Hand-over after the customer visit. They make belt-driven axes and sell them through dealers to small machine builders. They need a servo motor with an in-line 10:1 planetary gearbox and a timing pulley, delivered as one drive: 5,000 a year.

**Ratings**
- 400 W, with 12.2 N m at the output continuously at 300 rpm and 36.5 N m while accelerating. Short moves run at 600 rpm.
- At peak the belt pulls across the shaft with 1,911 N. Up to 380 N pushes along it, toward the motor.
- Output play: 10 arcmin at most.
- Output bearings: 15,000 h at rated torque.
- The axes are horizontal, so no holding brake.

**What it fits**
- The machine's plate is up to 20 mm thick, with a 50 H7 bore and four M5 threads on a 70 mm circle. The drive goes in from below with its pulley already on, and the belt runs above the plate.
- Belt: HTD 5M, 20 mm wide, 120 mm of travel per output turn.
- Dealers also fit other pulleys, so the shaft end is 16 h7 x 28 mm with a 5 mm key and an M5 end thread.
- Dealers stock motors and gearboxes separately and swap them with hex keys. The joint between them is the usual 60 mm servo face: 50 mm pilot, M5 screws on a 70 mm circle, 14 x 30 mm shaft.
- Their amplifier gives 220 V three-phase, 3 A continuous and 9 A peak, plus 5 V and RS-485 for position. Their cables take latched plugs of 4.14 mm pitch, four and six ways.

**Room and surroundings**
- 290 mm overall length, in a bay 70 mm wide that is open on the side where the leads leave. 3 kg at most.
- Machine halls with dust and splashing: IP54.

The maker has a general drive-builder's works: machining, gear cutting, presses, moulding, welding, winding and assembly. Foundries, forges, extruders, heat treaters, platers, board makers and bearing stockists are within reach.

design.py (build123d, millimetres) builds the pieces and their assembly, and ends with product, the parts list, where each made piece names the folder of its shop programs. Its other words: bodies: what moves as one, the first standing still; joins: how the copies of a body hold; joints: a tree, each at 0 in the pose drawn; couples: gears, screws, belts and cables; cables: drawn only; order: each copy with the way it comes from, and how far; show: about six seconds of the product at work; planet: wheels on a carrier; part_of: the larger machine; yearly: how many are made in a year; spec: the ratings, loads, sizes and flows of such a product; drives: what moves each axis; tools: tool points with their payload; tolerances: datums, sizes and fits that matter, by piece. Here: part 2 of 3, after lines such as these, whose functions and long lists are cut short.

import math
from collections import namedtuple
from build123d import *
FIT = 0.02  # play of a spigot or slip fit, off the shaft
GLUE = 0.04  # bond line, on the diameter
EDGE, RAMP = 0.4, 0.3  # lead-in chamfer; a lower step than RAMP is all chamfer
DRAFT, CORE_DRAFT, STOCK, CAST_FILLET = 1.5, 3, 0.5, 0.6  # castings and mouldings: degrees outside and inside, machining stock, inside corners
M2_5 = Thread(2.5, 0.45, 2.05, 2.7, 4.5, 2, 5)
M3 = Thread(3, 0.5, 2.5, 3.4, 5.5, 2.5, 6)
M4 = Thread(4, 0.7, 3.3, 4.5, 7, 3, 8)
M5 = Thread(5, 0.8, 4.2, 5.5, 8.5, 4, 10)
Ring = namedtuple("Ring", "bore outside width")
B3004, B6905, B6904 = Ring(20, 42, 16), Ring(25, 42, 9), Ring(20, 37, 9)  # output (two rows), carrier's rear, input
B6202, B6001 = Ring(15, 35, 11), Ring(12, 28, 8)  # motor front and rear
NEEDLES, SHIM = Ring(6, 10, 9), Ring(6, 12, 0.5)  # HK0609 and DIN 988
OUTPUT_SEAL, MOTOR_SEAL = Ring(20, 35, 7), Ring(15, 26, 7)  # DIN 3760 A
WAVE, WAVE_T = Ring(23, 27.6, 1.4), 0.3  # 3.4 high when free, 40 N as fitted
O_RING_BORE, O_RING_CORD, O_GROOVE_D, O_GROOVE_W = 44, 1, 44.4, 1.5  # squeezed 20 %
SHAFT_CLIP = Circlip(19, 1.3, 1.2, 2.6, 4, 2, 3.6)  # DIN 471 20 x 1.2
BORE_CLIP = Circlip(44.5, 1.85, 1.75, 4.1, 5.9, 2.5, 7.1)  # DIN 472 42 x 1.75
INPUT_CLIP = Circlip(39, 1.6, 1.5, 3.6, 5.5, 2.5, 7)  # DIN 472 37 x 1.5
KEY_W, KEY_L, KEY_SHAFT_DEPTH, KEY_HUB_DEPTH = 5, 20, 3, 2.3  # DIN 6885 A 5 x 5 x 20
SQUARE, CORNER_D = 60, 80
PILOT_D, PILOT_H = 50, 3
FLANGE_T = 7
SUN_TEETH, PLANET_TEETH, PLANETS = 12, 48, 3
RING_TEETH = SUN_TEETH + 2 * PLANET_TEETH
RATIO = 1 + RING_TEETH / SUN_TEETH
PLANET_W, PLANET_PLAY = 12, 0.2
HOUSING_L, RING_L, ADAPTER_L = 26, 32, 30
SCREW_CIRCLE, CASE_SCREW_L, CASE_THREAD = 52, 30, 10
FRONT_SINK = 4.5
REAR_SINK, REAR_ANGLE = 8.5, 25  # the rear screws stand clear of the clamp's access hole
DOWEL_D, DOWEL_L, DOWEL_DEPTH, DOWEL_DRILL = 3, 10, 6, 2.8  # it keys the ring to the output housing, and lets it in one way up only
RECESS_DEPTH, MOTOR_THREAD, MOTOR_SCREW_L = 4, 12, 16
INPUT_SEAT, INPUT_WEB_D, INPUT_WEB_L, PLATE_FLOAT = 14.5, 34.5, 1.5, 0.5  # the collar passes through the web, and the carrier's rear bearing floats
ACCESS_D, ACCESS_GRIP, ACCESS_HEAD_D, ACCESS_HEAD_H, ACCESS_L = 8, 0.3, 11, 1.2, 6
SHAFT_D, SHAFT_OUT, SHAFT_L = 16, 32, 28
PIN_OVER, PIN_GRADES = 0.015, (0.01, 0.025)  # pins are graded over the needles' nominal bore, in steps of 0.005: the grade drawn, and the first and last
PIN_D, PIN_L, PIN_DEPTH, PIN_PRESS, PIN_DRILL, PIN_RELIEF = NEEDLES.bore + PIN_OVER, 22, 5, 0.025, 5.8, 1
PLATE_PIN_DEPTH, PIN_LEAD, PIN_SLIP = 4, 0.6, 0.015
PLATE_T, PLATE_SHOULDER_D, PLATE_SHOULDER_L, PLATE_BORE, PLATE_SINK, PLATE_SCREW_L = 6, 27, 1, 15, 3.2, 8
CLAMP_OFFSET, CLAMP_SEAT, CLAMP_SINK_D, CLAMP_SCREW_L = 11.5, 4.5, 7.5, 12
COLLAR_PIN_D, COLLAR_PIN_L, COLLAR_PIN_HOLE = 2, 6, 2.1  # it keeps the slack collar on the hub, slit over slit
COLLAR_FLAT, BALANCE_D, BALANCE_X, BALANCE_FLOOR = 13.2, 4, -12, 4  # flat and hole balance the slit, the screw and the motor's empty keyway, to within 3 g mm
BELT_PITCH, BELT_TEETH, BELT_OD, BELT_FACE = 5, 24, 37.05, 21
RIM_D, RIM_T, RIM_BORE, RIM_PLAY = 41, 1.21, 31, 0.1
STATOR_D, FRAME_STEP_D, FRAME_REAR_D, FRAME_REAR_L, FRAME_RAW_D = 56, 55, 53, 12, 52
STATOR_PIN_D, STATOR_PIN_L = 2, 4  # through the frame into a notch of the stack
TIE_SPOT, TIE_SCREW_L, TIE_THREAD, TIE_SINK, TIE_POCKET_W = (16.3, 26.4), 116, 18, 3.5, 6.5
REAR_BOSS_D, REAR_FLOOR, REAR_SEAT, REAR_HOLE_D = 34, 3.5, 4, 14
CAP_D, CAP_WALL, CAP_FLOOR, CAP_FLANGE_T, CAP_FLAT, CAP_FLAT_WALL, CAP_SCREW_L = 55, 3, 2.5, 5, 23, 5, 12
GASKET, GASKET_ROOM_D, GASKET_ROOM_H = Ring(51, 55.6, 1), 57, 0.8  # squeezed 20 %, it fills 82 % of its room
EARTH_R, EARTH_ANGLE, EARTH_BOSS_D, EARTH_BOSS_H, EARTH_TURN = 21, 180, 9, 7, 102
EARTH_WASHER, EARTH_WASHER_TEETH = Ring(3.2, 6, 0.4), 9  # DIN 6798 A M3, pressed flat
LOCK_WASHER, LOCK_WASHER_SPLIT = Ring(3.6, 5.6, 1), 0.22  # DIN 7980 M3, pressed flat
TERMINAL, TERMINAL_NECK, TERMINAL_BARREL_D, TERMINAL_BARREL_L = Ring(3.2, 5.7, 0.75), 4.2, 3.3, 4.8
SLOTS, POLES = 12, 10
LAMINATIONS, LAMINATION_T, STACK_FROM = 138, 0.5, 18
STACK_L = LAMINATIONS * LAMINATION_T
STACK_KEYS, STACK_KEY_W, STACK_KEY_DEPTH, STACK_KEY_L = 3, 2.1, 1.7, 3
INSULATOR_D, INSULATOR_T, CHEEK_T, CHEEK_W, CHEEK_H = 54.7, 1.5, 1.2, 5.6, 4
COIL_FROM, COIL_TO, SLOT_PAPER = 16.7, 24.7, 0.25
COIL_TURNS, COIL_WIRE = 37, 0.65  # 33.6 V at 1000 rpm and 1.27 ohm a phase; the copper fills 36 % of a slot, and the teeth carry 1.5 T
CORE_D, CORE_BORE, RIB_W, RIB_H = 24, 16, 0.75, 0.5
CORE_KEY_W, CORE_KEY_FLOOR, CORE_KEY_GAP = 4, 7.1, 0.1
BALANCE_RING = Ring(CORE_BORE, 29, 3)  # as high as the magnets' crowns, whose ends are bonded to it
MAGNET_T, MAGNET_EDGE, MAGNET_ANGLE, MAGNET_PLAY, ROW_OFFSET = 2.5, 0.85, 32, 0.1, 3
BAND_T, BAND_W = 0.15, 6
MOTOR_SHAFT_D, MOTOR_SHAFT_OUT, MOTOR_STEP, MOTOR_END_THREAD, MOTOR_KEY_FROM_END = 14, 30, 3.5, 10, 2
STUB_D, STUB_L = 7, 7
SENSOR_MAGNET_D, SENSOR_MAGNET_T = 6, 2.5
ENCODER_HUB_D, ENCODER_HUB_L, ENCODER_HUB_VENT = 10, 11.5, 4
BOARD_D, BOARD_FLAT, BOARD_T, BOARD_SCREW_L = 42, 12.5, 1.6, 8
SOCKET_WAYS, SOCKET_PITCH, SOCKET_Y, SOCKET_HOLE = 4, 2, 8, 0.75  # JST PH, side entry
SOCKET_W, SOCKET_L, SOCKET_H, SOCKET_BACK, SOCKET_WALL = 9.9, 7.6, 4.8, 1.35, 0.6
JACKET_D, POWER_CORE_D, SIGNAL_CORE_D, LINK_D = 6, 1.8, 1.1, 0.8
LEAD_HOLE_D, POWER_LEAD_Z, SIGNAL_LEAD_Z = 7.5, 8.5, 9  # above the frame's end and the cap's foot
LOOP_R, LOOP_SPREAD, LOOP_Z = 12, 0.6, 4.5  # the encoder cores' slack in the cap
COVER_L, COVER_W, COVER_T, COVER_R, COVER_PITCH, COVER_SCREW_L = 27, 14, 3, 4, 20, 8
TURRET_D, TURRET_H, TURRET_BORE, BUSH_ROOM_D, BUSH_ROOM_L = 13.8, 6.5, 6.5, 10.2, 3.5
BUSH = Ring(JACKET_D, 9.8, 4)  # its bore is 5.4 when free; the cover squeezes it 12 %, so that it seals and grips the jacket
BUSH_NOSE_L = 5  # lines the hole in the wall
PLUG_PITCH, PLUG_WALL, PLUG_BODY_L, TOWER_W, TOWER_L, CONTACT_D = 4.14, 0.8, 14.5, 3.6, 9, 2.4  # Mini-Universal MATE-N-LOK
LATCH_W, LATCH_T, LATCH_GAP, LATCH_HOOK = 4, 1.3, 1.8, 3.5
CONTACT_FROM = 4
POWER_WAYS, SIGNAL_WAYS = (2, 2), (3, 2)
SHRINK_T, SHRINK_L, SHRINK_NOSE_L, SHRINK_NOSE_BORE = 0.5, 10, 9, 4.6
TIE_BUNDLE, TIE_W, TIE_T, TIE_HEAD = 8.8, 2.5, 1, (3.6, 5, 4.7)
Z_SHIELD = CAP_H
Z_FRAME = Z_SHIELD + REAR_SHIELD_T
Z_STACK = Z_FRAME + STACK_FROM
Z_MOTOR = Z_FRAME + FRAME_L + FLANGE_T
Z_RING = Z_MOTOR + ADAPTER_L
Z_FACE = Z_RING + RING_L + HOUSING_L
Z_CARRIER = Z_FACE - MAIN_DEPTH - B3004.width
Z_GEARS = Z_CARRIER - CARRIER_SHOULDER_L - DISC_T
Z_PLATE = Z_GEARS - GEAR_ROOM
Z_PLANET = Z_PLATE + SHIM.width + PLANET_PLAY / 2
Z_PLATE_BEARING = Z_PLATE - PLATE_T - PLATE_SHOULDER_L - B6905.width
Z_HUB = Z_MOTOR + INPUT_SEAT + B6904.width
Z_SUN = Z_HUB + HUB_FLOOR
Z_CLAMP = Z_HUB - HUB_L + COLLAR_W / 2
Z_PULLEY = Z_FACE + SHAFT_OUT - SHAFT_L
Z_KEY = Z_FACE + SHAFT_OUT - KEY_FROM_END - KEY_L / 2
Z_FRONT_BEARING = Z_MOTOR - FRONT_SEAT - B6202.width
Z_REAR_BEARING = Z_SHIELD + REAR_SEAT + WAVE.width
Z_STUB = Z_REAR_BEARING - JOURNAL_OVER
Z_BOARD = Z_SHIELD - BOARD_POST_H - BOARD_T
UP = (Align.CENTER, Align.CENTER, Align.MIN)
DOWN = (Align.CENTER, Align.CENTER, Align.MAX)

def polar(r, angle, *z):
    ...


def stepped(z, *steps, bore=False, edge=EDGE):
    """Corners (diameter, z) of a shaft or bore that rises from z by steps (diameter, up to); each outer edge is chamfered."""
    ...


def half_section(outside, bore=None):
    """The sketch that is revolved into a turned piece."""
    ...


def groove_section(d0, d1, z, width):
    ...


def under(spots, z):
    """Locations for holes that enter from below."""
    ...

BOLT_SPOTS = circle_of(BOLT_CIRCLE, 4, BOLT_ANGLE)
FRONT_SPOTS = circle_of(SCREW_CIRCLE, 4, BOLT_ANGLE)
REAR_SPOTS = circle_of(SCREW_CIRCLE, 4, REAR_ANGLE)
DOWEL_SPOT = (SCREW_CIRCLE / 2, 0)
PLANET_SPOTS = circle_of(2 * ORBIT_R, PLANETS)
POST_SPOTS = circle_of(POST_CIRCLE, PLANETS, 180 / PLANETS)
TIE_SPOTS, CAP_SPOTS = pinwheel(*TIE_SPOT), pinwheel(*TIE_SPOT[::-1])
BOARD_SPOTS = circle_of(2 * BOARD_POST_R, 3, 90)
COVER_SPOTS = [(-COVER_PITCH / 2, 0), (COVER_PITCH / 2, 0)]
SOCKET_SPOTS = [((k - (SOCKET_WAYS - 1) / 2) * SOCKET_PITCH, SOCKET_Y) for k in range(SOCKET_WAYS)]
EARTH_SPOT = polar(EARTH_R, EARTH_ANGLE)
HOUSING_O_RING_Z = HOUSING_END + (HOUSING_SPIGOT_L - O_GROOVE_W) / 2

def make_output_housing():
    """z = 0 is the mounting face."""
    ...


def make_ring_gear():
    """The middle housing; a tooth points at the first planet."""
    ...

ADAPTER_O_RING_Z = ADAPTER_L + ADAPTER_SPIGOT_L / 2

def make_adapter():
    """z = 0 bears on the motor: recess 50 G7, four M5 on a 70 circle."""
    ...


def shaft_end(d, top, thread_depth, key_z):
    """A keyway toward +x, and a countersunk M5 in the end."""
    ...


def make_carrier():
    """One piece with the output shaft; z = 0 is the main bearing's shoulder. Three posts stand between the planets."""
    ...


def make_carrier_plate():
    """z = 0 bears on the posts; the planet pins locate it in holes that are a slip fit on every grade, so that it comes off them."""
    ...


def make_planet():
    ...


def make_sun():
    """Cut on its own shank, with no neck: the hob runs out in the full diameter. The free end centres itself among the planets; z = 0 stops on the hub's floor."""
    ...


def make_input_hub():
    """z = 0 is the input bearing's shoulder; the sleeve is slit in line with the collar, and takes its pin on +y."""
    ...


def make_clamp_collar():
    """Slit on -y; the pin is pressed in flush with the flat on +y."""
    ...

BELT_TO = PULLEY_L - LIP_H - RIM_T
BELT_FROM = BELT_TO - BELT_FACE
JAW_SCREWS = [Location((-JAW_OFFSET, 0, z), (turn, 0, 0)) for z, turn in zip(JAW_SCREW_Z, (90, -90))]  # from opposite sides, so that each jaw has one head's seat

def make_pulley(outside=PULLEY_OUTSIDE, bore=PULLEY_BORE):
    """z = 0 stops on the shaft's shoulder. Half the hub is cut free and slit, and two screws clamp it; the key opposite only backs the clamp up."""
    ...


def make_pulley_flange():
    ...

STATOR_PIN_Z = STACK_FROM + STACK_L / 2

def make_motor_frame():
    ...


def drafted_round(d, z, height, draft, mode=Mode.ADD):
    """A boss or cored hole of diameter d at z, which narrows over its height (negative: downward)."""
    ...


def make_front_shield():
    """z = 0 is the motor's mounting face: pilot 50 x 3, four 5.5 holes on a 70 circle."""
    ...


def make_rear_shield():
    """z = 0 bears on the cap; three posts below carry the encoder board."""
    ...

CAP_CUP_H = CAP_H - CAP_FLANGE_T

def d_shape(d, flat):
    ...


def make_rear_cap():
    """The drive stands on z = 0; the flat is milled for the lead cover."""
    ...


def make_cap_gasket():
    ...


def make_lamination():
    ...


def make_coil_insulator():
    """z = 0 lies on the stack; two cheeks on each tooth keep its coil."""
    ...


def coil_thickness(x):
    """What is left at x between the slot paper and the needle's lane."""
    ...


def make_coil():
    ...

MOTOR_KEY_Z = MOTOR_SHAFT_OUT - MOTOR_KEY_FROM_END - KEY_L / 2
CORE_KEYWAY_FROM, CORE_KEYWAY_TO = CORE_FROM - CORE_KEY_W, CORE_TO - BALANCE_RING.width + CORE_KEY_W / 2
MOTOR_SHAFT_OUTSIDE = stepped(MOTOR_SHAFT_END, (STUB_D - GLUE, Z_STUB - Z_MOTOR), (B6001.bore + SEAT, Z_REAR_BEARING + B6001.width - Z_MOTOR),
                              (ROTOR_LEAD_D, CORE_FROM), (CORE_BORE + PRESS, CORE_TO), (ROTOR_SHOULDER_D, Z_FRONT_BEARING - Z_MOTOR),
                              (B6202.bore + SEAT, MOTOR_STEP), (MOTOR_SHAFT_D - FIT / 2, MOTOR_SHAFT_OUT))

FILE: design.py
def make_motor_shaft():
    """z = 0 is level with the motor's mounting face; 14 x 30 with a keyway that stays empty and lies under the clamp's slit. A second keyway clocks the rotor's laminations."""
    with BuildPart() as shaft:
        revolve(half_section(MOTOR_SHAFT_OUTSIDE), Axis.Z)
        shaft_end(MOTOR_SHAFT_D, MOTOR_SHAFT_OUT, MOTOR_END_THREAD, MOTOR_KEY_Z)
        with BuildSketch(Plane.YZ.offset(CORE_KEY_FLOOR)), Locations((0, (CORE_KEYWAY_FROM + CORE_KEYWAY_TO) / 2)):
            SlotOverall(CORE_KEYWAY_TO - CORE_KEYWAY_FROM, CORE_KEY_W, rotation=90)
        extrude(amount=CORE_KEY_W, mode=Mode.SUBTRACT)
    return shaft.part


def make_rotor_lamination():
    """Ribs space the magnets. They stand half the rows' offset from the key, so that the second stack, turned over, gives the whole of it."""
    with BuildPart() as lamination:
        with BuildSketch():
            Circle(CORE_D / 2)
            with PolarLocations(CORE_D / 2, POLES, ROW_OFFSET / 2):
                Rectangle(2 * RIB_H, RIB_W)
            Circle(CORE_BORE / 2, mode=Mode.SUBTRACT)
            with Locations((CORE_KEY_FLOOR + CORE_KEY_GAP, 0)):
                Rectangle(CORE_KEY_W / 2, CORE_KEY_W - 2 * FIT, align=(Align.MIN, Align.CENTER))
        extrude(amount=LAMINATION_T)
    return lamination.part


BALANCE_OUTSIDE = stepped(0, (BALANCE_RING.outside, BALANCE_RING.width), edge=0.3)
BALANCE_BORE = stepped(0, (BALANCE_RING.bore, BALANCE_RING.width), bore=True, edge=0.3)


def make_balance_ring():
    """One at each end stops the magnets. Their rims are drilled to balance the rotor to G6.3; those holes differ from rotor to rotor and are left out"""
    with BuildPart() as ring:
        revolve(half_section(BALANCE_OUTSIDE, BALANCE_BORE), Axis.Z)
    return ring.part


def make_magnet():
    """Crowned for a sine-shaped field; it lies on +x of the rotor's axis."""
    r, half = (CORE_D + GLUE) / 2, MAGNET_ANGLE / 2
    with BuildPart() as magnet:
        with BuildSketch():
            with BuildLine():
                for edge, crown in ((r, r), (r + MAGNET_EDGE, CORE_D / 2 + MAGNET_T)):
                    ThreePointArc(polar(edge, -half), (crown, 0), polar(edge, half))
                for side in (-half, half):
                    Line(polar(r, side), polar(r + MAGNET_EDGE, side))
            make_face()
        extrude(amount=STACK_L / 2 - MAGNET_PLAY)
    return magnet.part


ENCODER_HUB_OUTSIDE = stepped(-ENCODER_HUB_L, (ENCODER_HUB_D, 0), edge=0.3)
ENCODER_HUB_BORE = stepped(-ENCODER_HUB_L, (SENSOR_MAGNET_D + GLUE, SENSOR_MAGNET_T - ENCODER_HUB_L), (ENCODER_HUB_VENT, -STUB_L - STOCK), (STUB_D, 0), bore=True, edge=0.3)


def make_encoder_hub():
    """Brass keeps the magnet's field off the steel shaft; z = 0 stops on the shaft's shoulder."""
    with BuildPart() as hub:
        revolve(half_section(ENCODER_HUB_OUTSIDE, ENCODER_HUB_BORE), Axis.Z)
    return hub.part


def make_encoder_board():
    with BuildPart() as board:
        extrude(d_shape(BOARD_D, BOARD_FLAT), amount=BOARD_T)
        with Locations(*BOARD_SPOTS):
            Hole(M2_5.clear / 2)
        with Locations(*SOCKET_SPOTS):
            Hole(SOCKET_HOLE / 2)
    return board.part


def make_lead_cover():
    """z = 0 seats on the motor; the turret squeezes the bush round the lead."""
    with BuildPart() as cover:
        with BuildSketch():
            RectangleRounded(COVER_L, COVER_W + EDGE, COVER_R)
        extrude(amount=COVER_T, taper=DRAFT)
        drafted_round(TURRET_D, COVER_T, TURRET_H - COVER_T, DRAFT)
        fillet(cover.edges().sort_by(Axis.Z)[-1], 1.5)
        drafted_round(BUSH_ROOM_D, 0, BUSH_ROOM_L, DRAFT, Mode.SUBTRACT)
        Hole(TURRET_BORE / 2)
        with Locations(*COVER_SPOTS):
            Hole(M3.clear / 2)
    return cover.part


# ================================================================ bought parts
def plain_ring(size):
    with BuildPart() as ring:
        with BuildSketch():
            Circle(size.outside / 2)
            Circle(size.bore / 2, mode=Mode.SUBTRACT)
        extrude(amount=size.width)
    return ring.part


def make_bearing_ring(size, inner, rows=1):
    """The outer ring carries the shields, which lie a little below the faces, and the rows of balls"""
    room, edge, middle = size.outside - size.bore, min(0.5, size.width / 16), (size.bore + size.outside) / 4
    land, ball, shield = 0.32 * room, min(0.25 * room, 0.55 * size.width), 0.3
    with BuildPart() as ring:
        bore, outside = (size.bore, size.bore + land) if inner else (size.outside - land, size.outside)
        revolve(half_section(stepped(0, (outside, size.width), edge=edge * (not inner)), stepped(0, (bore, size.width), bore=True, edge=edge * inner)), Axis.Z)
        with Locations(*[(0, 0, size.width / 2 + (k - (rows - 1) / 2) * 1.1 * ball) for k in range(rows)]):
            Torus(middle, ball / 2 + FIT * inner, mode=Mode.SUBTRACT if inner else Mode.ADD)
        if not inner:
            revolve(groove_section(size.bore + land + 0.2, bore, shield, size.width - 2 * shield), Axis.Z)
    return ring.part


NEEDLE_D, NEEDLE_COUNT, CUP_WALL = 1.5, 12, 0.5


def make_needle_cup():
    with BuildPart() as cup:
        Cylinder(NEEDLES.outside / 2, NEEDLES.width)
        fillet(cup.edges().filter_by(GeomType.CIRCLE), 0.8 * CUP_WALL)
        Cylinder(NEEDLES.outside / 2 - CUP_WALL, NEEDLES.width - 2 * CUP_WALL, mode=Mode.SUBTRACT)
        Hole(NEEDLES.bore / 2 + 0.2 * NEEDLE_D)
    return cup.part


def make_needles():
    middle, room = (NEEDLES.bore + NEEDLE_D) / 2, NEEDLES.width - 2 * CUP_WALL
    with BuildPart() as needles:
        Cylinder(middle + 0.25 * NEEDLE_D, room - 0.2)  # the cage
        Hole(middle - 0.2 * NEEDLE_D)
        with PolarLocations(middle, NEEDLE_COUNT):
            Cylinder(NEEDLE_D / 2 - 0.01, room - 1.2)
    return needles.part


def make_planet_pin():
    with BuildPart() as pin:
        revolve(half_section([(PIN_D - 2 * PIN_LEAD * math.tan(math.radians(15)), 0), (PIN_D, PIN_LEAD), (PIN_D, PIN_L)]), Axis.Z)
        fillet(pin.edges().filter_by(GeomType.CIRCLE).sort_by(Axis.Z)[-1], 0.08 * PIN_D)
    return pin.part


def make_dowel(d, length):
    with BuildPart() as dowel:
        revolve(half_section(stepped(0, (d, length), edge=d / 10)), Axis.Z)
    return dowel.part


def make_lip_seal(size):
    """The air side lies on z = 0, the spring faces the grease at +z."""
    r, h, w = size.bore / 2, (size.outside - size.bore) / 2, size.width
    case = [(0.93, 0), (1, 0.1), (1, 0.9), (0.93, 1), (0.76, 1), (0.72, 0.95), (0.72, 0.28)]
    lip = [(0.3, 0.28), (0.25, 0.42), (0.3, 0.56), (0.3, 0.76), (0.36, 0.8), (0.36, 0.88), (0.3, 0.95), (0.23, 0.95), (0, 0.72), (0.205, 0.28), (0.22, 0)]
    with BuildPart() as seal:
        with BuildSketch(Plane.XZ):
            Polygon(*[(r + a * h, b * w) for a, b in case], *[(r + a * w, b * w) for a, b in lip], align=None)
            with Locations((r + 0.34 * w, 0.66 * w)):
                Circle(0.07 * w)
        revolve(axis=Axis.Z)
    return seal.part


def make_o_ring():
    with BuildPart() as ring:
        Torus((O_RING_BORE + O_RING_CORD) / 2, O_RING_CORD / 2)
    return ring.part


def make_circlip(size, on_shaft):
    """Sprung into its groove; it thins toward the lugs at -y."""
    r, way = size.groove / 2, 1 if on_shaft else -1
    across, eye = size.gap / 2 + size.hole, r + way * (size.lug - size.hole)
    with BuildPart() as clip:
        with BuildSketch():
            with Locations((0, way * 0.2 * size.back)):
                back = Circle(r + way * 0.8 * size.back, mode=Mode.PRIVATE)
            add(back if on_shaft else Circle(r, mode=Mode.PRIVATE))
            add(Circle(r, mode=Mode.PRIVATE) if on_shaft else back, mode=Mode.SUBTRACT)
            with Locations(*[(side * across, -math.sqrt(eye**2 - across**2)) for side in (-1, 1)]):
                Circle(size.hole)
                Circle(size.hole / 2, mode=Mode.SUBTRACT)
            Circle(r, mode=Mode.SUBTRACT if on_shaft else Mode.INTERSECT)
            Rectangle(size.gap + 0.2, 2 * r, align=(Align.CENTER, Align.MAX), mode=Mode.SUBTRACT)
        extrude(amount=size.t)
    return clip.part


def make_wave_washer():
    wave = (WAVE.width - WAVE_T) / 2
    rims = [Edge.make_spline([polar(d / 2, a, wave + wave * math.cos(math.radians(3 * a))) for a in range(0, 360, 10)], periodic=True) for d in (WAVE.bore, WAVE.outside)]
    with BuildPart() as washer:
        extrude(Face.make_surface_from_curves(*rims), amount=WAVE_T, dir=(0, 0, 1))
    return washer.part


def make_key():
    with BuildPart() as key:
        with BuildSketch():
            SlotOverall(KEY_L, KEY_W)
        extrude(amount=KEY_W)
        chamfer(key.edges().group_by(Axis.Z)[0] + key.edges().group_by(Axis.Z)[-1], 0.3)
    return key.part


def screw_shank(thread, length):
    tip = 0.12 * thread.d
    revolve(half_section([(thread.d - 2 * tip, -length), (thread.d, tip - length), (thread.d, 0)]), Axis.Z)


def hex_socket(key, z, depth):
    with BuildSketch(Plane.XY.offset(z)) as socket:
        RegularPolygon(key / 2, 6, major_radius=False)
    extrude(socket.sketch, amount=-depth, mode=Mode.SUBTRACT)


def make_cap_screw(thread, length):
    with BuildPart() as screw:
        Cylinder(thread.head / 2, thread.d, align=UP)
        chamfer(screw.edges().sort_by(Axis.Z)[-1], thread.d / 10)
        screw_shank(thread, length)
        hex_socket(thread.key, thread.d, 0.55 * thread.d)
    return screw.part


def make_access_plug():
    with BuildPart() as plug:
        revolve(half_section(stepped(-ACCESS_L, (ACCESS_D + ACCESS_GRIP, 0), (ACCESS_HEAD_D, ACCESS_HEAD_H))), Axis.Z)
        Cylinder(ACCESS_D / 2 - 1, ACCESS_L, align=DOWN, mode=Mode.SUBTRACT)
    return plug.part


def make_sensor_magnet():
    with BuildPart() as magnet:
        revolve(half_section(stepped(0, (SENSOR_MAGNET_D, SENSOR_MAGNET_T), edge=0.2)), Axis.Z)
    return magnet.part


def make_earth_terminal():
    with BuildPart() as terminal:
        with BuildSketch():
            Circle(TERMINAL.outside / 2)
            Rectangle(TERMINAL_NECK + 0.6, 0.85 * TERMINAL_BARREL_D, align=(Align.MIN, Align.CENTER))
            Circle(TERMINAL.bore / 2, mode=Mode.SUBTRACT)
        extrude(amount=TERMINAL.width)
        with BuildSketch(Plane.YZ.offset(TERMINAL_NECK)), Locations((0, TERMINAL_BARREL_D / 2)):
            Circle(TERMINAL_BARREL_D / 2)
            Circle(POWER_CORE_D / 2, mode=Mode.SUBTRACT)
        extrude(amount=TERMINAL_BARREL_L)
    return terminal.part


def make_lock_washer():
    with BuildPart() as washer:
        add(plain_ring(LOCK_WASHER))
        with Locations(Location((LOCK_WASHER.outside / 2, 0, LOCK_WASHER.width / 2), (30, 0, 0))):
            Box(LOCK_WASHER.outside / 2, LOCK_WASHER_SPLIT, 4 * LOCK_WASHER.width, mode=Mode.SUBTRACT)
    return washer.part


def make_earth_washer():
    with BuildPart() as washer:
        add(plain_ring(EARTH_WASHER))
        with PolarLocations(EARTH_WASHER.outside / 2, EARTH_WASHER_TEETH):
            Box((EARTH_WASHER.outside - EARTH_WASHER.bore) / 2, EARTH_WASHER.width, EARTH_WASHER.width, align=UP, mode=Mode.SUBTRACT)
    return washer.part


SOCKET_ROOM = (SOCKET_W - 2 * SOCKET_WALL, SOCKET_L - 2 * SOCKET_BACK, SOCKET_H - 2 * SOCKET_WALL)
SOCKET_FLOOR = (0, SOCKET_Y - SOCKET_BACK, -SOCKET_H / 2)
BOARD_PLUG_L = 6.9


def socket_room(length, mode):
    """The plug's keyed section, from the socket's floor toward -y."""
    with Locations(SOCKET_FLOOR):
        Box(SOCKET_ROOM[0], length, SOCKET_ROOM[2], align=(Align.CENTER, Align.MAX, Align.CENTER), mode=mode)
        Box(SOCKET_PITCH, length, SOCKET_H / 2, align=(Align.CENTER, Align.MAX, Align.MAX), mode=mode)


def make_board_socket():
    """It hangs under the board, in the board's coordinates."""
    with BuildPart() as socket:
        with Locations((0, SOCKET_Y + SOCKET_BACK, 0)):
            Box(SOCKET_W, SOCKET_L, SOCKET_H, align=(Align.CENTER, Align.MAX, Align.MAX))
        socket_room(SOCKET_L, Mode.SUBTRACT)
        with Locations(*SOCKET_SPOTS):
            Cylinder(SOCKET_HOLE / 2 - 0.05, 2 * BOARD_T, align=UP)
    return socket.part


def make_board_plug():
    with BuildPart() as plug:
        socket_room(BOARD_PLUG_L, Mode.ADD)
        with Locations(*[Location((x, SOCKET_FLOOR[1] - BOARD_PLUG_L, SOCKET_FLOOR[2]), (90, 0, 0)) for x, _ in SOCKET_SPOTS]):
            Cylinder(SIGNAL_CORE_D / 2 + 0.1, 2, align=DOWN, mode=Mode.SUBTRACT)
    return plug.part


def plug_ways(ways):
    return [((i - (ways[0] - 1) / 2) * PLUG_PITCH, (j - (ways[1] - 1) / 2) * PLUG_PITCH) for j in range(ways[1]) for i in range(ways[0])]


def make_plug(ways):
    """The cores enter at z = 0; the towers are keyed by their clipped corners, and the latch is on -x."""
    w, h = (n * PLUG_PITCH + 2 * PLUG_WALL for n in ways)
    side, arm, end = -w / 2, -w / 2 - LATCH_GAP, PLUG_BODY_L + LATCH_HOOK
    with BuildPart() as plug:
        Box(w, h, PLUG_BODY_L, align=UP)
        fillet(plug.edges().filter_by(Axis.Z), PLUG_WALL / 2)
        with BuildSketch(Plane.XY.offset(PLUG_BODY_L)) as towers:
            with Locations(*plug_ways(ways)):
                Rectangle(TOWER_W, TOWER_W)
            chamfer(towers.vertices().group_by(Axis.Y)[0], PLUG_WALL)
        extrude(amount=TOWER_L)
        with BuildSketch(Plane.XZ):
            Polygon((side, PLUG_BODY_L / 2), (side, PLUG_BODY_L / 2 + 2), (arm, PLUG_BODY_L / 2 + 2), (arm, PLUG_BODY_L + 1), (arm + 1, PLUG_BODY_L + 1), (arm, end),
                    (arm - LATCH_T, end), (arm - LATCH_T, 1), (arm, 1), (arm, PLUG_BODY_L / 2), align=None)
        extrude(amount=LATCH_W / 2, both=True)
        with Locations(*plug_ways(ways)):
            Hole(CONTACT_D / 2)
    return plug.part


def make_contact():
    """A crimp barrel and its pin, in the plug's coordinates."""
    with BuildPart() as contact:
        revolve(half_section(stepped(CONTACT_FROM, (CONTACT_D, PLUG_BODY_L), (CONTACT_D / 2, PLUG_BODY_L + TOWER_L - 1), edge=0.2)), Axis.Z)
    return contact.part


def make_lead_bush():
    with BuildPart() as bush:
        revolve(half_section(stepped(-BUSH_NOSE_L, (LEAD_HOLE_D, 0), (BUSH.outside, BUSH.width), edge=0.2)), Axis.Z)
        Hole(BUSH.bore / 2)
    return bush.part


def make_shrink_sleeve():
    """z = 0 is the jacket's end; the nose is shrunk onto the cores."""
    bore = [(JACKET_D, -SHRINK_L), (JACKET_D, 0), (SHRINK_NOSE_BORE, 2), (SHRINK_NOSE_BORE, SHRINK_NOSE_L)]
    with BuildPart() as sleeve:
        revolve(half_section([(d + 2 * SHRINK_T, z) for d, z in bore], bore), Axis.Z)
    return sleeve.part


def make_cable_tie():
    with BuildPart() as tie:
        with BuildSketch():
            Circle(TIE_BUNDLE / 2 + TIE_T)
            Circle(TIE_BUNDLE / 2, mode=Mode.SUBTRACT)
        extrude(amount=TIE_W / 2, both=True)
        with Locations(((TIE_BUNDLE + TIE_T + TIE_HEAD[0]) / 2, 0, 0)):
            Box(*TIE_HEAD)
    return tie.part


# ================================================================ wiring
# Power: the amplifier in the cabinet gives 3 x 220 V, 3 A rated and 9 A peak, through the 4-way plug (9 A a contact) and 0.5 mm2 cores:
#   red U, white V and dark blue W each to four coils in series, wound + - - +, joined in star; green-yellow earth to its own screw in the rear shield.
#   The earth seat, the shield's shoulder and the frame's ends and bore are bare metal, which the tie screws clamp; the sealant stays on the spigots.
#   The amplifier is fused and limits the current and the winding's heat; rated torque takes 2.7 A, and part of its heat leaves through the flange into the customer's plate.
# Encoder: the amplifier gives 5 V, 100 mA, through the 6-way plug to the board's socket: red 5 V, black 0 V, brown and orange RS-485 A and B.
#   The board's chips are 125 C grades, and its controller reports its own temperature, at 100 C of which the amplifier trips.
# There is no brake, fan or stop button on the drive: the amplifier's torque-off input cuts the phases.
def facing(at, way, across=(1, 0, 0)):
    z = Vector(way).normalized()
    return Location(Plane(at, x_dir=Vector(across) - z * z.dot(Vector(across)), z_dir=z))


def spot(place, x, y, z):
    return tuple((place * Pos(x, y, z)).position)


def heading(place):
    return tuple(Plane(place).z_dir)


POWER_COVER = facing((0, -SQUARE / 2, Z_FRAME + POWER_LEAD_Z), (0, -1, 0))
SIGNAL_COVER = facing((0, -CAP_FLAT, SIGNAL_LEAD_Z), (0, -1, 0))
POWER_SLEEVE, POWER_PLUG = facing((-98, 116, 158), (-0.16, 1, 0)), facing((-106, 148, 158), (-0.2, 1, 0), (1, 0, -0.8))
SIGNAL_SLEEVE, SIGNAL_PLUG = facing((-94.5, 45, 150), (0.03, 1, 0.22)), facing((-104, 75, 154), (-0.5, 1, 0))
TIE = facing((-90, 63, 156), (-0.15, 1, 0.17))
POWER_WAY = [(-16, -66, 55), (-42, -54, 83), (-61, -29, 106), (-76, 0, 128), (-84, 32, 146), spot(TIE, (TIE_BUNDLE - JACKET_D) / 2, 0, 0), (-92, 85, 158)]
SIGNAL_WAY = [(-16, -66, 23), (-48, -64, 60), (-72, -46, 91), (-87, -26, 111), (-95, 3, 131)]
EARTH = Pos(*EARTH_SPOT, Z_SHIELD + EARTH_BOSS_H + EARTH_WASHER.width) * Rot(0, 0, EARTH_ANGLE + EARTH_TURN)
CORE_Z, LINK_Z = Z_FRAME + POWER_LEAD_Z, Z_STACK - INSULATOR_T - coil_thickness(COIL_TO) - 2.5
PHASE_STARTS = (7, 11, 3)  # each phase runs through the teeth k, k + 1, k + 6 and k + 7
POWER_COLOURS = ("red plastic", "white plastic", "#16324a plastic", "#5a9a2e plastic")
SIGNAL_COLOURS = ("red plastic", "black plastic", "brown plastic", "#b0552a plastic")


def cable(d, finish, points, first=None, last=None):
    """Through the points; each takes its direction from its neighbours."""
    ways = [Vector(points[min(k + 1, len(points) - 1)]) - Vector(points[max(k - 1, 0)]) for k in range(len(points))]
    ways[0], ways[-1] = Vector(first or ways[0]), Vector(last or ways[-1])
    return {"d": d, "finish": finish, "through": [["frame", list(p), list(w.normalized())] for p, w in zip(points, ways)]}


def coil_end(tooth, r):
    return polar(r, tooth * 360 / SLOTS, Z_STACK - INSULATOR_T - coil_thickness(r))


def round_stator(r, z, first, last):
    """Points under the end turns, half a tooth short of two teeth."""
    way = 1 if last > first else -1
    return [polar(r, (tooth + way / 2) * 360 / SLOTS, z) for tooth in range(first, last, way)]


def coil_link(first, last, r):
    return cable(LINK_D, "copper", [coil_end(first, r), *round_stator(r, LINK_Z, first, last), coil_end(last, r)])


def core_spots(d):
    return [(x * d / 2, y * d / 2) for y in (-1, 1) for x in (-1, 1)]


def jacket_way(cover, way, sleeve):
    """Places along a lead, from its end in the motor to its end in the sleeve."""
    first = [cover * Pos(0, 0, z) for z in (-BUSH_NOSE_L, 0, TURRET_H, TURRET_H + 5)]
    last = [sleeve * Pos(0, 0, z) for z in (-SHRINK_L - 3, -SHRINK_L, 0)]
    points = [Vector(point) for point in (first[-1].position, *way, last[0].position)]
    for before, here, after in zip(points, points[1:], points[2:]):
        first.append(facing(here, after - before, Plane(first[-1]).x_dir))
    return first + last


def core(d, colour, inner, way, offset, plug, contact, tied=False):
    """From its terminal in the motor, through the jacket, to its contact in the plug."""
    x, y = offset
    loose = [spot(way[-1], x, y, SHRINK_NOSE_L), *[spot(TIE, x - JACKET_D / 2, y, 0)] * tied, spot(plug, *contact, -1), spot(plug, *contact, CONTACT_FROM)]
    return cable(d, colour, [*inner, *[spot(place, x, y, 0) for place in way], *loose], last=heading(plug))


def service_loop(x):
    """From the board's plug once round the cap's floor: slack to lift the cap off and pull the plug."""
    r, mouth, z = LOOP_R - x * LOOP_SPREAD, SOCKET_FLOOR[1] - BOARD_PLUG_L, Z_BOARD + SOCKET_FLOOR[2]
    return [(x, mouth, z), (x, mouth - 2, z), polar(r - 3, -60, z - 2), *[polar(r, angle, LOOP_Z) for angle in range(-20, 221, 40)], polar(r, 255, z - 2)]


POWER_LEAD = jacket_way(POWER_COVER, POWER_WAY, POWER_SLEEVE)
SIGNAL_LEAD = jacket_way(SIGNAL_COVER, SIGNAL_WAY, SIGNAL_SLEEVE)
POWER_CONTACTS, SIGNAL_CONTACTS = plug_ways(POWER_WAYS), [plug_ways(SIGNAL_WAYS)[k] for k in (1, 2, 4, 5)]
POWER_ENDS = [
    [coil_end(PHASE_STARTS[0], 19), polar(18.5, 247, CORE_Z + 1)],
    [coil_end(PHASE_STARTS[1], 19), polar(18.5, 293, CORE_Z + 1)],
    [coil_end(PHASE_STARTS[2], 19), *round_stator(16.5, CORE_Z - 1, SLOTS + 2, 10)],
    [*[spot(EARTH, TERMINAL_NECK + TERMINAL_BARREL_L + out, 0, TERMINAL_BARREL_D / 2) for out in (0, 2)], polar(21, 250, CORE_Z - 3)],
]
SIGNAL_ENDS = [service_loop(x) for x, _ in SOCKET_SPOTS]
CABLES = [
    *[cable(JACKET_D, "black rubber", [spot(place, 0, 0, 0) for place in lead]) for lead in (POWER_LEAD, SIGNAL_LEAD)],
    *[core(POWER_CORE_D, colour, end, POWER_LEAD, core_spots(POWER_CORE_D)[k], POWER_PLUG, POWER_CONTACTS[k]) for colour, end, k in zip(POWER_COLOURS, POWER_ENDS, (2, 3, 1, 0))],
    *[core(SIGNAL_CORE_D, colour, end, SIGNAL_LEAD, core_spots(SIGNAL_CORE_D)[k], SIGNAL_PLUG, SIGNAL_CONTACTS[k], tied=True)
      for colour, end, k in zip(SIGNAL_COLOURS, SIGNAL_ENDS, (0, 2, 1, 3))],
    *[coil_link(k + a, k + b, r) for k, r in zip(PHASE_STARTS, (18, 19.5, 21)) for a, b in ((0, 1), (1, 6), (6, 7))],
    *[coil_link(k + 7, k + 11, 22.5) for k in PHASE_STARTS[:2]],  # the star point
]

# ================================================================ assembly
FLIP = Rot(180, 0, 0)
SIDEWAYS = Rot(0, 90, 0)
ROTOR_TURN = -90  # the motor's keyway lies under the clamp's slit
MAGNET_ANGLES = [ROTOR_TURN + (k + 0.5) * 360 / POLES + way * ROW_OFFSET / 2 for way in (1, -1) for k in range(POLES)]

if __name__ == "__main__":
    planet, lamination, coil, insulator, magnet = make_planet(), make_lamination(), make_coil(), make_coil_insulator(), make_magnet()
    rim, cover, bush, sleeve, contact = make_pulley_flange(), make_lead_cover(), make_lead_bush(), make_shrink_sleeve(), make_contact()
    pin, cup, needles, shim = make_planet_pin(), make_needle_cup(), make_needles(), plain_ring(SHIM._replace(bore=SHIM.bore + 0.06))
    band = plain_ring(Ring(CORE_D + 2 * MAGNET_T, CORE_D + 2 * MAGNET_T + 2 * BAND_T, BAND_W))
    rotor_lamination, balance_ring = make_rotor_lamination(), make_balance_ring()
    o_ring, clamp_screw = make_o_ring(), make_cap_screw(M4, CLAMP_SCREW_L)
    case_screw, motor_screw, tie_screw = make_cap_screw(M4, CASE_SCREW_L), make_cap_screw(M5, MOTOR_SCREW_L), make_cap_screw(M3, TIE_SCREW_L)
    plate_screw, cap_screw = make_cap_screw(M3, PLATE_SCREW_L), make_cap_screw(M3, CAP_SCREW_L)
    cover_screw, board_screw = make_cap_screw(M3, COVER_SCREW_L), make_cap_screw(M2_5, BOARD_SCREW_L)
    assembly = Compound(children=[
        Pos(0, 0, Z_FACE) * make_output_housing(),  # Output housing-1
        Pos(0, 0, Z_RING) * make_ring_gear(),  # Ring gear-1
        Pos(0, 0, Z_MOTOR) * make_adapter(),  # Adapter-1
        Pos(*DOWEL_SPOT, Z_RING + RING_L - DOWEL_DEPTH) * make_dowel(DOWEL_D, DOWEL_L),  # Ring dowel-1
        *[Pos(x, y, Z_FACE - FRONT_SINK) * case_screw for x, y in FRONT_SPOTS],  # Housing screw
        *[place * case_screw for place in under(REAR_SPOTS, Z_MOTOR + REAR_SINK)],  # Housing screw
        *[Pos(0, 0, z + O_GROOVE_W / 2) * o_ring for z in (Z_FACE + HOUSING_O_RING_Z, Z_MOTOR + ADAPTER_O_RING_Z)],  # O-ring
        Pos(0, 0, Z_FACE + PILOT_H) * FLIP * make_lip_seal(OUTPUT_SEAL),  # Output seal-1
        Location((SQUARE / 2, -CLAMP_OFFSET, Z_CLAMP)) * SIDEWAYS * make_access_plug(),  # Access plug-1
        Pos(0, 0, Z_CARRIER) * make_bearing_ring(B3004, True, 2),  # Main bearing inner ring-1
        Pos(0, 0, Z_CARRIER) * make_bearing_ring(B3004, False, 2),  # Main bearing outer ring-1
        Pos(0, 0, Z_CARRIER - BORE_CLIP.t) * make_circlip(BORE_CLIP, False),  # Bore circlip-1
        Pos(0, 0, Z_CARRIER + B3004.width) * make_circlip(SHAFT_CLIP, True),  # Shaft circlip-1
        Pos(0, 0, Z_CARRIER) * make_carrier(),  # Carrier-1
        Pos(0, 0, Z_PLATE) * make_carrier_plate(),  # Carrier plate-1
        *[place * plate_screw for place in under(POST_SPOTS, Z_PLATE - PLATE_T + PLATE_SINK)],  # Plate screw
        Pos(0, 0, Z_PLATE_BEARING) * make_bearing_ring(B6905, True),  # Plate bearing inner ring-1
        Pos(0, 0, Z_PLATE_BEARING) * make_bearing_ring(B6905, False),  # Plate bearing outer ring-1
        *[Pos(x, y, Z_GEARS + PIN_DEPTH) * FLIP * pin for x, y in PLANET_SPOTS],  # Planet pin
        *[Pos(x, y, z) * shim for z in (Z_GEARS - SHIM.width, Z_PLATE) for x, y in PLANET_SPOTS],  # Thrust washer
        *[Pos(x, y, Z_PLANET) * Rot(0, 0, 180 / PLANET_TEETH) * planet for x, y in PLANET_SPOTS],  # Planet
        *[Pos(x, y, Z_PLANET + PLANET_W / 2) * cup for x, y in PLANET_SPOTS],  # Needle cup
        *[Pos(x, y, Z_PLANET + PLANET_W / 2) * needles for x, y in PLANET_SPOTS],  # Needles
        Pos(0, 0, Z_SUN) * make_sun(),  # Sun-1
        Pos(0, 0, Z_MOTOR + INPUT_SEAT) * make_bearing_ring(B6904, True),  # Input bearing inner ring-1
        Pos(0, 0, Z_MOTOR + INPUT_SEAT) * make_bearing_ring(B6904, False),  # Input bearing outer ring-1
        Pos(0, 0, Z_HUB) * make_circlip(INPUT_CLIP, False),  # Input circlip-1
        Pos(0, 0, Z_HUB) * make_input_hub(),  # Input hub-1
        Pos(0, 0, Z_CLAMP) * make_clamp_collar(),  # Clamp collar-1
        Pos(CLAMP_SEAT, -CLAMP_OFFSET, Z_CLAMP) * SIDEWAYS * clamp_screw,  # Clamp screw-1
        Location((0, COLLAR_FLAT, Z_CLAMP), (90, 0, 0)) * make_dowel(COLLAR_PIN_D, COLLAR_PIN_L),  # Collar pin-1
        Pos(SHAFT_D / 2 - KEY_SHAFT_DEPTH, 0, Z_KEY) * SIDEWAYS * make_key(),  # Key-1
        Pos(0, 0, Z_PULLEY) * make_pulley(),  # Pulley-1
        *[Pos(0, 0, Z_PULLEY + z) * rim for z in (BELT_FROM - RIM_T, BELT_TO)],  # Pulley flange

        *[Pos(0, 0, Z_PULLEY) * place * Pos(0, 0, CLAMP_SEAT) * clamp_screw for place in JAW_SCREWS],  # Pulley screw
        *[place * motor_screw for place in under(BOLT_SPOTS, Z_MOTOR - FLANGE_T)],  # Motor screw
        Pos(0, 0, Z_MOTOR) * make_front_shield(),  # Front shield-1
        Pos(0, 0, Z_FRAME) * make_motor_frame(),  # Motor frame-1
        Pos(0, 0, Z_SHIELD) * make_rear_shield(),  # Rear shield-1
        Pos(0, 0, 0) * make_rear_cap(),  # Rear cap-1
        Pos(0, 0, Z_SHIELD - GASKET_ROOM_H) * make_cap_gasket(),  # Cap gasket-1
        *[Pos(x, y, Z_MOTOR - TIE_SINK) * tie_screw for x, y in TIE_SPOTS],  # Tie screw
        *[place * cap_screw for place in under(CAP_SPOTS, CAP_CUP_H)],  # Cap screw
        Pos(0, 0, Z_MOTOR + PILOT_H - MOTOR_SEAL.width) * make_lip_seal(MOTOR_SEAL),  # Motor seal-1
        *[Pos(0, 0, Z_STACK + k * LAMINATION_T) * lamination for k in range(LAMINATIONS)],  # Stator lamination
        Pos(STATOR_D / 2 - STACK_KEY_DEPTH, 0, Z_FRAME + STATOR_PIN_Z) * SIDEWAYS * make_dowel(STATOR_PIN_D, STATOR_PIN_L),  # Stator pin-1
        *[place * insulator for place in (Pos(0, 0, Z_STACK + STACK_L), Pos(0, 0, Z_STACK) * FLIP)],  # Coil insulator
        *[Pos(0, 0, Z_STACK + STACK_L / 2) * Rot(0, 0, k * 360 / SLOTS) * coil for k in range(SLOTS)],  # Coil
        Pos(0, 0, Z_MOTOR) * Rot(0, 0, ROTOR_TURN) * make_motor_shaft(),  # Motor shaft-1
        *[Pos(0, 0, Z_STACK + STACK_L - k * LAMINATION_T) * Rot(0, 0, ROTOR_TURN) * (FLIP if k < LAMINATIONS / 2 else Pos(0, 0, -LAMINATION_T)) * rotor_lamination
          for k in range(LAMINATIONS)],  # Rotor lamination
        *[Pos(0, 0, z) * balance_ring for z in (Z_STACK + STACK_L, Z_STACK - BALANCE_RING.width)],  # Balance ring
        *[Pos(0, 0, Z_STACK + k // POLES * STACK_L / 2 + MAGNET_PLAY / 2) * Rot(0, 0, angle) * magnet for k, angle in enumerate(MAGNET_ANGLES)],  # Rotor magnet
        *[Pos(0, 0, Z_STACK + (row + 0.5) * STACK_L / 2 - BAND_W / 2) * band for row in (0, 1)],  # Rotor band
        Pos(0, 0, Z_FRONT_BEARING) * make_bearing_ring(B6202, True),  # Front bearing inner ring-1
        Pos(0, 0, Z_FRONT_BEARING) * make_bearing_ring(B6202, False),  # Front bearing outer ring-1
        Pos(0, 0, Z_REAR_BEARING) * make_bearing_ring(B6001, True),  # Rear bearing inner ring-1
        Pos(0, 0, Z_REAR_BEARING) * make_bearing_ring(B6001, False),  # Rear bearing outer ring-1
        Pos(0, 0, Z_SHIELD + REAR_SEAT) * make_wave_washer(),  # Wave washer-1
        Pos(0, 0, Z_STUB) * make_encoder_hub(),  # Encoder hub-1
        Pos(0, 0, Z_STUB - ENCODER_HUB_L) * make_sensor_magnet(),  # Encoder magnet-1
        Pos(0, 0, Z_BOARD) * make_encoder_board(),  # Encoder board-1
        Pos(0, 0, Z_BOARD) * make_board_socket(),  # Board socket-1
        Pos(0, 0, Z_BOARD) * make_board_plug(),  # Board plug-1
        *[place * board_screw for place in under(BOARD_SPOTS, Z_BOARD)],  # Board screw
        EARTH * Pos(0, 0, -EARTH_WASHER.width) * make_earth_washer(),  # Earth washer-1
        EARTH * make_earth_terminal(),  # Earth terminal-1
        EARTH * Pos(0, 0, TERMINAL.width) * make_lock_washer(),  # Lock washer-1
        EARTH * Pos(0, 0, TERMINAL.width + LOCK_WASHER.width) * cover_screw,  # Earth screw-1
        *[place * Pos(x, y, COVER_T) * cover_screw for place in (POWER_COVER, SIGNAL_COVER) for x, y in COVER_SPOTS],  # Cover screw
        *[place * cover for place in (POWER_COVER, SIGNAL_COVER)],  # Lead cover
        *[place * bush for place in (POWER_COVER, SIGNAL_COVER)],  # Lead bush
        *[place * sleeve for place in (POWER_SLEEVE, SIGNAL_SLEEVE)],  # Shrink sleeve
        POWER_PLUG * make_plug(POWER_WAYS),  # Power plug-1
        SIGNAL_PLUG * make_plug(SIGNAL_WAYS),  # Encoder plug-1
        *[plug * Pos(x, y) * contact for plug, ways in ((POWER_PLUG, POWER_CONTACTS), (SIGNAL_PLUG, SIGNAL_CONTACTS)) for x, y in ways],  # Plug contact
        TIE * make_cable_tie(),  # Cable tie-1
    ])


# ================================================================ product
def made(name, material, finish, **more):
    return {name: {"folder": name.lower().replace(" ", "_"), "material": material, "finish": finish, **more}}


def bought(name, what, material=None, finish=None, grams=None, **more):
    given = {"material": material, "finish": finish, "grams": grams}
    return {name: {"bought": what, **{word: value for word, value in given.items() if value}, **more}}


def bearing(name, number):
    return bought(f"{name} inner ring", f"BEARING {number}") | bought(f"{name} outer ring", f"BEARING {number}")


def sized_bearing(name, what, size, grams):
    full = f"{what}, {size.bore} x {size.outside} x {size.width}"
    return {word: entry for ring, share in (("inner", 0.3), ("outer", 0.7)) for word, entry in bought(f"{name} {ring} ring", full, "bearing steel 100Cr6", "steel", round(share * grams)).items()}


def screw(name, thread, length, finish="blackened steel"):
    return bought(name, f"ISO4762 M{thread.d}x{length}", finish=finish)


def copies(name, last, first=1):
    return [f"{name}-{k}" for k in range(first, last + 1)]


def put(names, way, travel):
    return {"put": [names] if isinstance(names, str) else names, "from": way, "travel": travel}


def start(name):
    return {"put": [name]}


def in_place(name, how):
    return {"put": [name], "in_place": how}


def rings(name):
    return [f"{name} inner ring-1", f"{name} outer ring-1"]


ABOVE, BELOW, RIGHT, FRONT, BACK = [0, 0, 1], [0, 0, -1], [1, 0, 0], [0, -1, 0], [0, 1, 0]
EACH_PLANET = range(1, PLANETS + 1)
STACK, CORE = copies("Stator lamination", LAMINATIONS), copies("Rotor lamination", LAMINATIONS)
COILS, MAGNETS = copies("Coil", SLOTS), copies("Rotor magnet", 2 * POLES)
MOTOR_RATED, MOTOR_PEAK, MOTOR_RPM, EFFICIENCY = 1.27, 3.8, 3000, 0.96
RATED_TORQUE, PEAK_TORQUE = (round(torque * RATIO * EFFICIENCY, 1) for torque in (MOTOR_RATED, MOTOR_PEAK))
# The belt's pull at peak torque, which loads the output bearings to half their static ratings. Under 830 N, the rated pull with its slack side, they last 20000 h at 300 rpm.
RADIAL_LOAD, AXIAL_LOAD = round(PEAK_TORQUE * 1000 * 2 * math.pi / (BELT_TEETH * BELT_PITCH)), 380
BELT_MIDDLE = Z_PULLEY + (BELT_FROM + BELT_TO) / 2

product = {
    "name": "Servo drive with 60 mm planetary gearbox and timing pulley",
    "yearly": 5000,
    "part_of": "belt-driven axis of a machine",  # the belt and its guard belong to that machine
    "pieces": {
        **made("Output housing", "aluminium 6061-T6", "aluminium"),
        **made("Ring gear", "alloy steel 42CrMo4", "blackened steel"),
        **made("Adapter", "aluminium 6061-T6", "aluminium"),
        **made("Carrier", "alloy steel 42CrMo4", "steel"),
        **made("Carrier plate", "alloy steel 42CrMo4", "steel"),
        **made("Planet", "case-hardening steel 16MnCr5", "steel"),
        **made("Sun", "case-hardening steel 16MnCr5", "steel"),
        **made("Input hub", "alloy steel 42CrMo4", "steel"),
        **made("Clamp collar", "steel C45", "blackened steel"),
        **made("Pulley", "aluminium 6061-T6", "aluminium", set=True),
        **made("Pulley flange", "aluminium 5052-H32", "aluminium"),
        **made("Front shield", "aluminium A380", "aluminium"),
        **made("Motor frame", "aluminium 6063-T6", "black anodised aluminium"),
        **made("Rear shield", "aluminium A380", "black paint"),
        **made("Rear cap", "aluminium A380", "black paint"),
        **made("Cap gasket", "rubber NBR", "black rubber"),
        **made("Stator lamination", "electrical steel M400-50A", "steel"),
        **made("Coil insulator", "PBT-GF30 V0", "#e6dfc8 plastic"),
        **made("Motor shaft", "steel C45", "steel"),
        **made("Rotor lamination", "electrical steel M400-50A", "steel"),
        **made("Balance ring", "brass C360", "brass"),
        **made("Encoder hub", "brass C360", "brass"),
        **made("Encoder board", "FR4", "green"),
        **made("Lead cover", "PA6-GF30 V0", "black plastic"),
        # The ball bearings are sealed on both sides; the input one keeps the gears' grease from the clamp.
        **sized_bearing("Main bearing", "double-row angular contact ball bearing 3004-2RS, C 14.5 kN, C0 9.6 kN", B3004, 90),
        **sized_bearing("Plate bearing", "deep groove ball bearing 6905-2RS, C 7 kN, C0 4.5 kN", B6905, 42),
        **sized_bearing("Input bearing", "deep groove ball bearing 6904-2RS, C 6.4 kN, C0 3.7 kN", B6904, 37),
        **bearing("Front bearing", 6202), **bearing("Rear bearing", 6001),
        **bought("Needle cup", "drawn cup needle bearing HK0609, 6 x 10 x 9", "case-hardened sheet steel", "bright steel", 1.38),
        **bought("Needles", "drawn cup needle bearing HK0609, 6 x 10 x 9", "bearing steel 100Cr6 needles in a steel cage", "bright steel", 1.12),
        # The planets are gauged with their cups in and sorted into sets; each set takes the grade of pin that leaves its needles 0.002 to 0.007 of play.
        **bought("Planet pin", f"hardened and ground bearing pin {NEEDLES.bore} x {PIN_L}, 100Cr6, graded +{PIN_GRADES[0]} to +{PIN_GRADES[1]}", "hardened steel, 60 HRC", "ground steel", 4.85),
        **bought("Ring dowel", f"hardened dowel pin {DOWEL_D} m6 x {DOWEL_L}, steel, ISO 8734", "hardened steel, 60 HRC", "ground steel", 0.55),
        **bought("Collar pin", f"parallel grooved pin {COLLAR_PIN_D} x {COLLAR_PIN_L}, steel, DIN 1473", "mild steel", "zinc steel", 0.15),
        **bought("Stator pin", f"parallel grooved pin {STATOR_PIN_D} x {STATOR_PIN_L}, steel, DIN 1473", "mild steel", "zinc steel", 0.1),
        **bought("Thrust washer", "shim ring 6 x 12 x 0.5, steel, DIN 988", "steel strip, cold rolled", "steel", 0.33),
        **bought("Output seal", "rotary shaft seal 20 x 35 x 7, type A, nbr", "rubber NBR", "black rubber", 10),
        **bought("Motor seal", "rotary shaft seal 15 x 26 x 7, type A, nbr", "rubber NBR", "black rubber", 5.5),  # its lip faces the gearbox, and is packed with grease
        **bought("O-ring", f"ORING {O_RING_BORE}x{O_RING_CORD}", "rubber NBR"),
        **bought("Shaft circlip", "shaft circlip DIN 471 20 x 1.2, groove 19 x 1.3", "spring steel", "blackened spring steel", 1.31),
        **bought("Bore circlip", "bore circlip DIN 472 42 x 1.75, groove 44.5 x 1.85", "spring steel", "blackened spring steel", 5.4),
        **bought("Input circlip", "bore circlip DIN 472 37 x 1.5, groove 39 x 1.6", "spring steel", "blackened spring steel", 3.7),
        **bought("Wave washer", "wave spring washer for bearing 6001, 27.6 x 23 x 0.3, 40 N", "spring steel", "bright steel", 0.43, flexible=True),
        **bought("Key", "parallel key DIN6885 A 5 x 5 x 20, steel C45", "steel C45", "bright steel", 3.7),
        **bought("Access plug", "push-in blanking plug for an 8 mm hole, flat head 11", "TPE", "black plastic", 0.25),
        # Housing screws are class 10.9 at 4 N m; their joint holds 85 N m by friction, besides its dowel.
        # Clamp and pulley screws are 12.9, at 4.2 and 3.5 N m: the collar holds 14 N m, and the pulley's hub 40 without its key.
        # All screws but the clamp and earth screws take thread-locking fluid, which also seals the covers' threads; it isn't a join here
        **screw("Housing screw", M4, CASE_SCREW_L, "zinc steel"), **screw("Motor screw", M5, MOTOR_SCREW_L), **screw("Clamp screw", M4, CLAMP_SCREW_L),
        **screw("Plate screw", M3, PLATE_SCREW_L), **screw("Cap screw", M3, CAP_SCREW_L),
        **bought("Tie screw", f"long socket head tie screw for motors, M3 x {TIE_SCREW_L}, class 8.8", "steel", "blackened steel", 6.9,
                 threads=[{"male": True, "d": M3.d, "pitch": M3.pitch, "from": [0, 0, TIE_THREAD - TIE_SCREW_L], "to": [0, 0, -TIE_SCREW_L]}]),
        **screw("Cover screw", M3, COVER_SCREW_L, "zinc steel"), **screw("Board screw", M2_5, BOARD_SCREW_L, "stainless steel"),
        **screw("Pulley screw", M4, CLAMP_SCREW_L),
        **bought("Coil", f"enamelled copper wire {COIL_WIRE}, class F, {COIL_TURNS} turns in slot paper, 220 V 3 A", "copper", "copper", 18),
        **bought("Rotor magnet", "arc magnet N42SH 2.5 x 7 x 34.5", "neodymium", "nickel", 3.6),  # magnetised once bonded and banded
        **bought("Rotor band", "glass-fibre banding tape 6 x 0.15", "glass fibre", "#c9b070 plastic", 0.15),
        **bought("Encoder magnet", f"disc magnet N35SH {SENSOR_MAGNET_D} x {SENSOR_MAGNET_T}, magnetised across its diameter, 150 C", "neodymium", "nickel", 0.53),  # 1.4 above the sensor
        **bought("Board socket", "connector JST PH 4-way, side entry, 2 A", "PA66", "white plastic", 0.3),
        **bought("Board plug", "connector JST PH 4-way, side entry, 2 A", "PA66", "white plastic", 0.2),
        **bought("Earth terminal", "bare crimp ring terminal M3, 0.5-1.5 mm2", "copper, tinned", "tin", 0.42),
        **screw("Earth screw", M3, COVER_SCREW_L, "zinc steel"),
        **bought("Earth washer", "serrated lock washer M3, DIN 6798 A, 3.2 x 6 x 0.4", "zinc steel", "zinc steel", 0.06),
        **bought("Lock washer", "spring lock washer M3, DIN 7980, square section, 3.1 x 5.6 x 1", "zinc steel", "zinc steel", 0.1),
        **bought("Lead bush", "stepped rubber cable grommet bush 6 x 9.8 x 4, for a 7.5 hole", "rubber NBR", "black rubber", 0.6),
        **bought("Shrink sleeve", "heat-shrink sleeve 9/3 x 19", "polyolefin", "black plastic", 0.2, flexible=True),
        **bought("Power plug", "plug housing Mini-Universal MATE-N-LOK 4-way, 600 V 9 A", "PA66", "#ece6d2 plastic", 1.6),
        **bought("Encoder plug", "plug housing Mini-Universal MATE-N-LOK 6-way, 600 V 9 A", "PA66", "#ece6d2 plastic", 2.3),
        **bought("Plug contact", "crimp pin contact Mini-Universal MATE-N-LOK, 9 A", "brass, tinned", "tin", 0.2),
        **bought("Cable tie", "cable tie 2.5 x 100, nylon, 80 N", "PA66", "black plastic", 0.3, flexible=True),
    },
    "bodies": {
        "frame": ["Output housing-1"],
        # The needle cages turn at about half the planets' speed, and are listed with their pins
        "output": ["Carrier-1", "Carrier plate-1", "Shaft circlip-1", "Key-1", "Pulley-1", "Main bearing inner ring-1", "Plate bearing inner ring-1",
                   *copies("Plate screw", PLANETS), *copies("Planet pin", PLANETS), *copies("Needles", PLANETS), *copies("Thrust washer", 2 * PLANETS),
                   *copies("Pulley flange", 2), *copies("Pulley screw", 2)],
        "rotor": ["Motor shaft-1", *CORE, *copies("Balance ring", 2), *MAGNETS, *copies("Rotor band", 2), "Encoder hub-1", "Encoder magnet-1",
                  "Input hub-1", "Clamp collar-1", "Clamp screw-1", "Collar pin-1", "Sun-1", "Front bearing inner ring-1", "Rear bearing inner ring-1", "Input bearing inner ring-1"],
        **{f"planet {k}": [f"Planet-{k}", f"Needle cup-{k}"] for k in EACH_PLANET},
    },
    "joins": [
        ["Output seal-1", "Output housing-1", "press"], ["Motor seal-1", "Front shield-1", "press"], ["Access plug-1", "Adapter-1", "press"],
        ["Main bearing inner ring-1", "Carrier-1", "press"], ["Input bearing inner ring-1", "Input hub-1", "press"], ["Plate bearing inner ring-1", "Carrier plate-1", "press"],
        ["Ring dowel-1", "Ring gear-1", "press"], ["Collar pin-1", "Clamp collar-1", "press"], ["Stator pin-1", "Motor frame-1", "press"],
        ["Front bearing inner ring-1", "Motor shaft-1", "press"], ["Rear bearing inner ring-1", "Motor shaft-1", "press"],
        ["Shaft circlip-1", "Carrier-1", "snap"], ["Bore circlip-1", "Output housing-1", "snap"], ["Input circlip-1", "Adapter-1", "snap"],
        *[[f"Planet pin-{k}", "Carrier-1", "press"] for k in EACH_PLANET], *[[f"Needle cup-{k}", f"Planet-{k}", "press"] for k in EACH_PLANET],
        ["Sun-1", "Input hub-1", "press"], ["Clamp collar-1", "Input hub-1", "clamp"], ["Input hub-1", "Motor shaft-1", "clamp"], ["Pulley-1", "Carrier-1", "clamp"],
        *[["Pulley-1", name, "stake"] for name in copies("Pulley flange", 2)],
        *[[a, b, "glue"] for stack in (STACK, CORE) for a, b in zip(stack, stack[1:])],  # bonding varnish on the strip, cured in the stack
        *[[name, "Motor frame-1", "press"] for name in STACK],  # shrunk in: the frame goes over the stack at 200 C
        *[[name, "Motor shaft-1", "press"] for name in CORE + copies("Balance ring", 2)],
        # Each magnet is bedded in epoxy between two ribs and a ring; its bond to the edges of 69 laminations isn't listed sheet by sheet
        *[[name, f"Balance ring-{2 - k // POLES}", "glue"] for k, name in enumerate(MAGNETS)],
        *[[name, f"Rotor band-{1 + k // POLES}", "glue"] for k, name in enumerate(MAGNETS)],  # the tape is wound on wet with resin
        *[[name, "Coil insulator-1", "tie"] for name in COILS],  # wound over both insulators, then varnished
        ["Encoder hub-1", "Motor shaft-1", "glue"], ["Encoder magnet-1", "Encoder hub-1", "glue"], ["Board socket-1", "Encoder board-1", "solder"],
        # Each contact latches in its housing by two lances
        *[[name, "Power plug-1" if k < len(POWER_CONTACTS) else "Encoder plug-1", "press"] for k, name in enumerate(copies("Plug contact", 8))],
    ],
    "joints": [
        {"name": "output", "type": "hinge", "on": "frame", "moves": "output", "at": [0, 0, Z_CARRIER + B3004.width / 2], "axis": ABOVE},
        {"name": "rotor", "type": "hinge", "on": "frame", "moves": "rotor", "at": [0, 0, Z_FRONT_BEARING + B6202.width / 2], "axis": ABOVE},
        *[{"name": f"planet {k}", "type": "hinge", "on": "output", "moves": f"planet {k}", "at": [x, y, Z_PLANET + PLANET_W / 2], "axis": ABOVE}
          for k, (x, y) in zip(EACH_PLANET, PLANET_SPOTS)],
    ],
    "couples": [
        *[{"follows": f"planet {k}", "drive": "output", "ratio": -RING_TEETH / PLANET_TEETH, "between": [f"Planet-{k}", "Ring gear-1"], "planet": True} for k in EACH_PLANET],
        {"follows": "rotor", "drive": "output", "ratio": RATIO, "between": ["Sun-1", "Planet-1"], "planet": True},
    ],
    "drives": [{"joint": "output", "by": ["Coil-1", "Rotor magnet-3"], "rated": RATED_TORQUE, "peak": PEAK_TORQUE,
                "speed": MOTOR_RPM / RATIO * 6, "brake": False}],  # the rated 300 rpm; for short moves it reaches twice that
    "tools": [{"on": "Pulley-1", "at": [0, 0, BELT_MIDDLE], "payload_kg": round(AXIAL_LOAD / 9.81)}],
    "cables": CABLES,
    "order": [
        {"group": "stator", "steps": [start(STACK[0]), *[put(name, ABOVE, 10) for name in STACK[1:]], put("Coil insulator-1", ABOVE, 15), put("Coil insulator-2", BELOW, 15),
                                      *[in_place(name, "wound") for name in COILS]]},
        {"group": "core", "steps": [start(CORE[0]), *[put(name, BELOW, 10) for name in CORE[1:]]]},
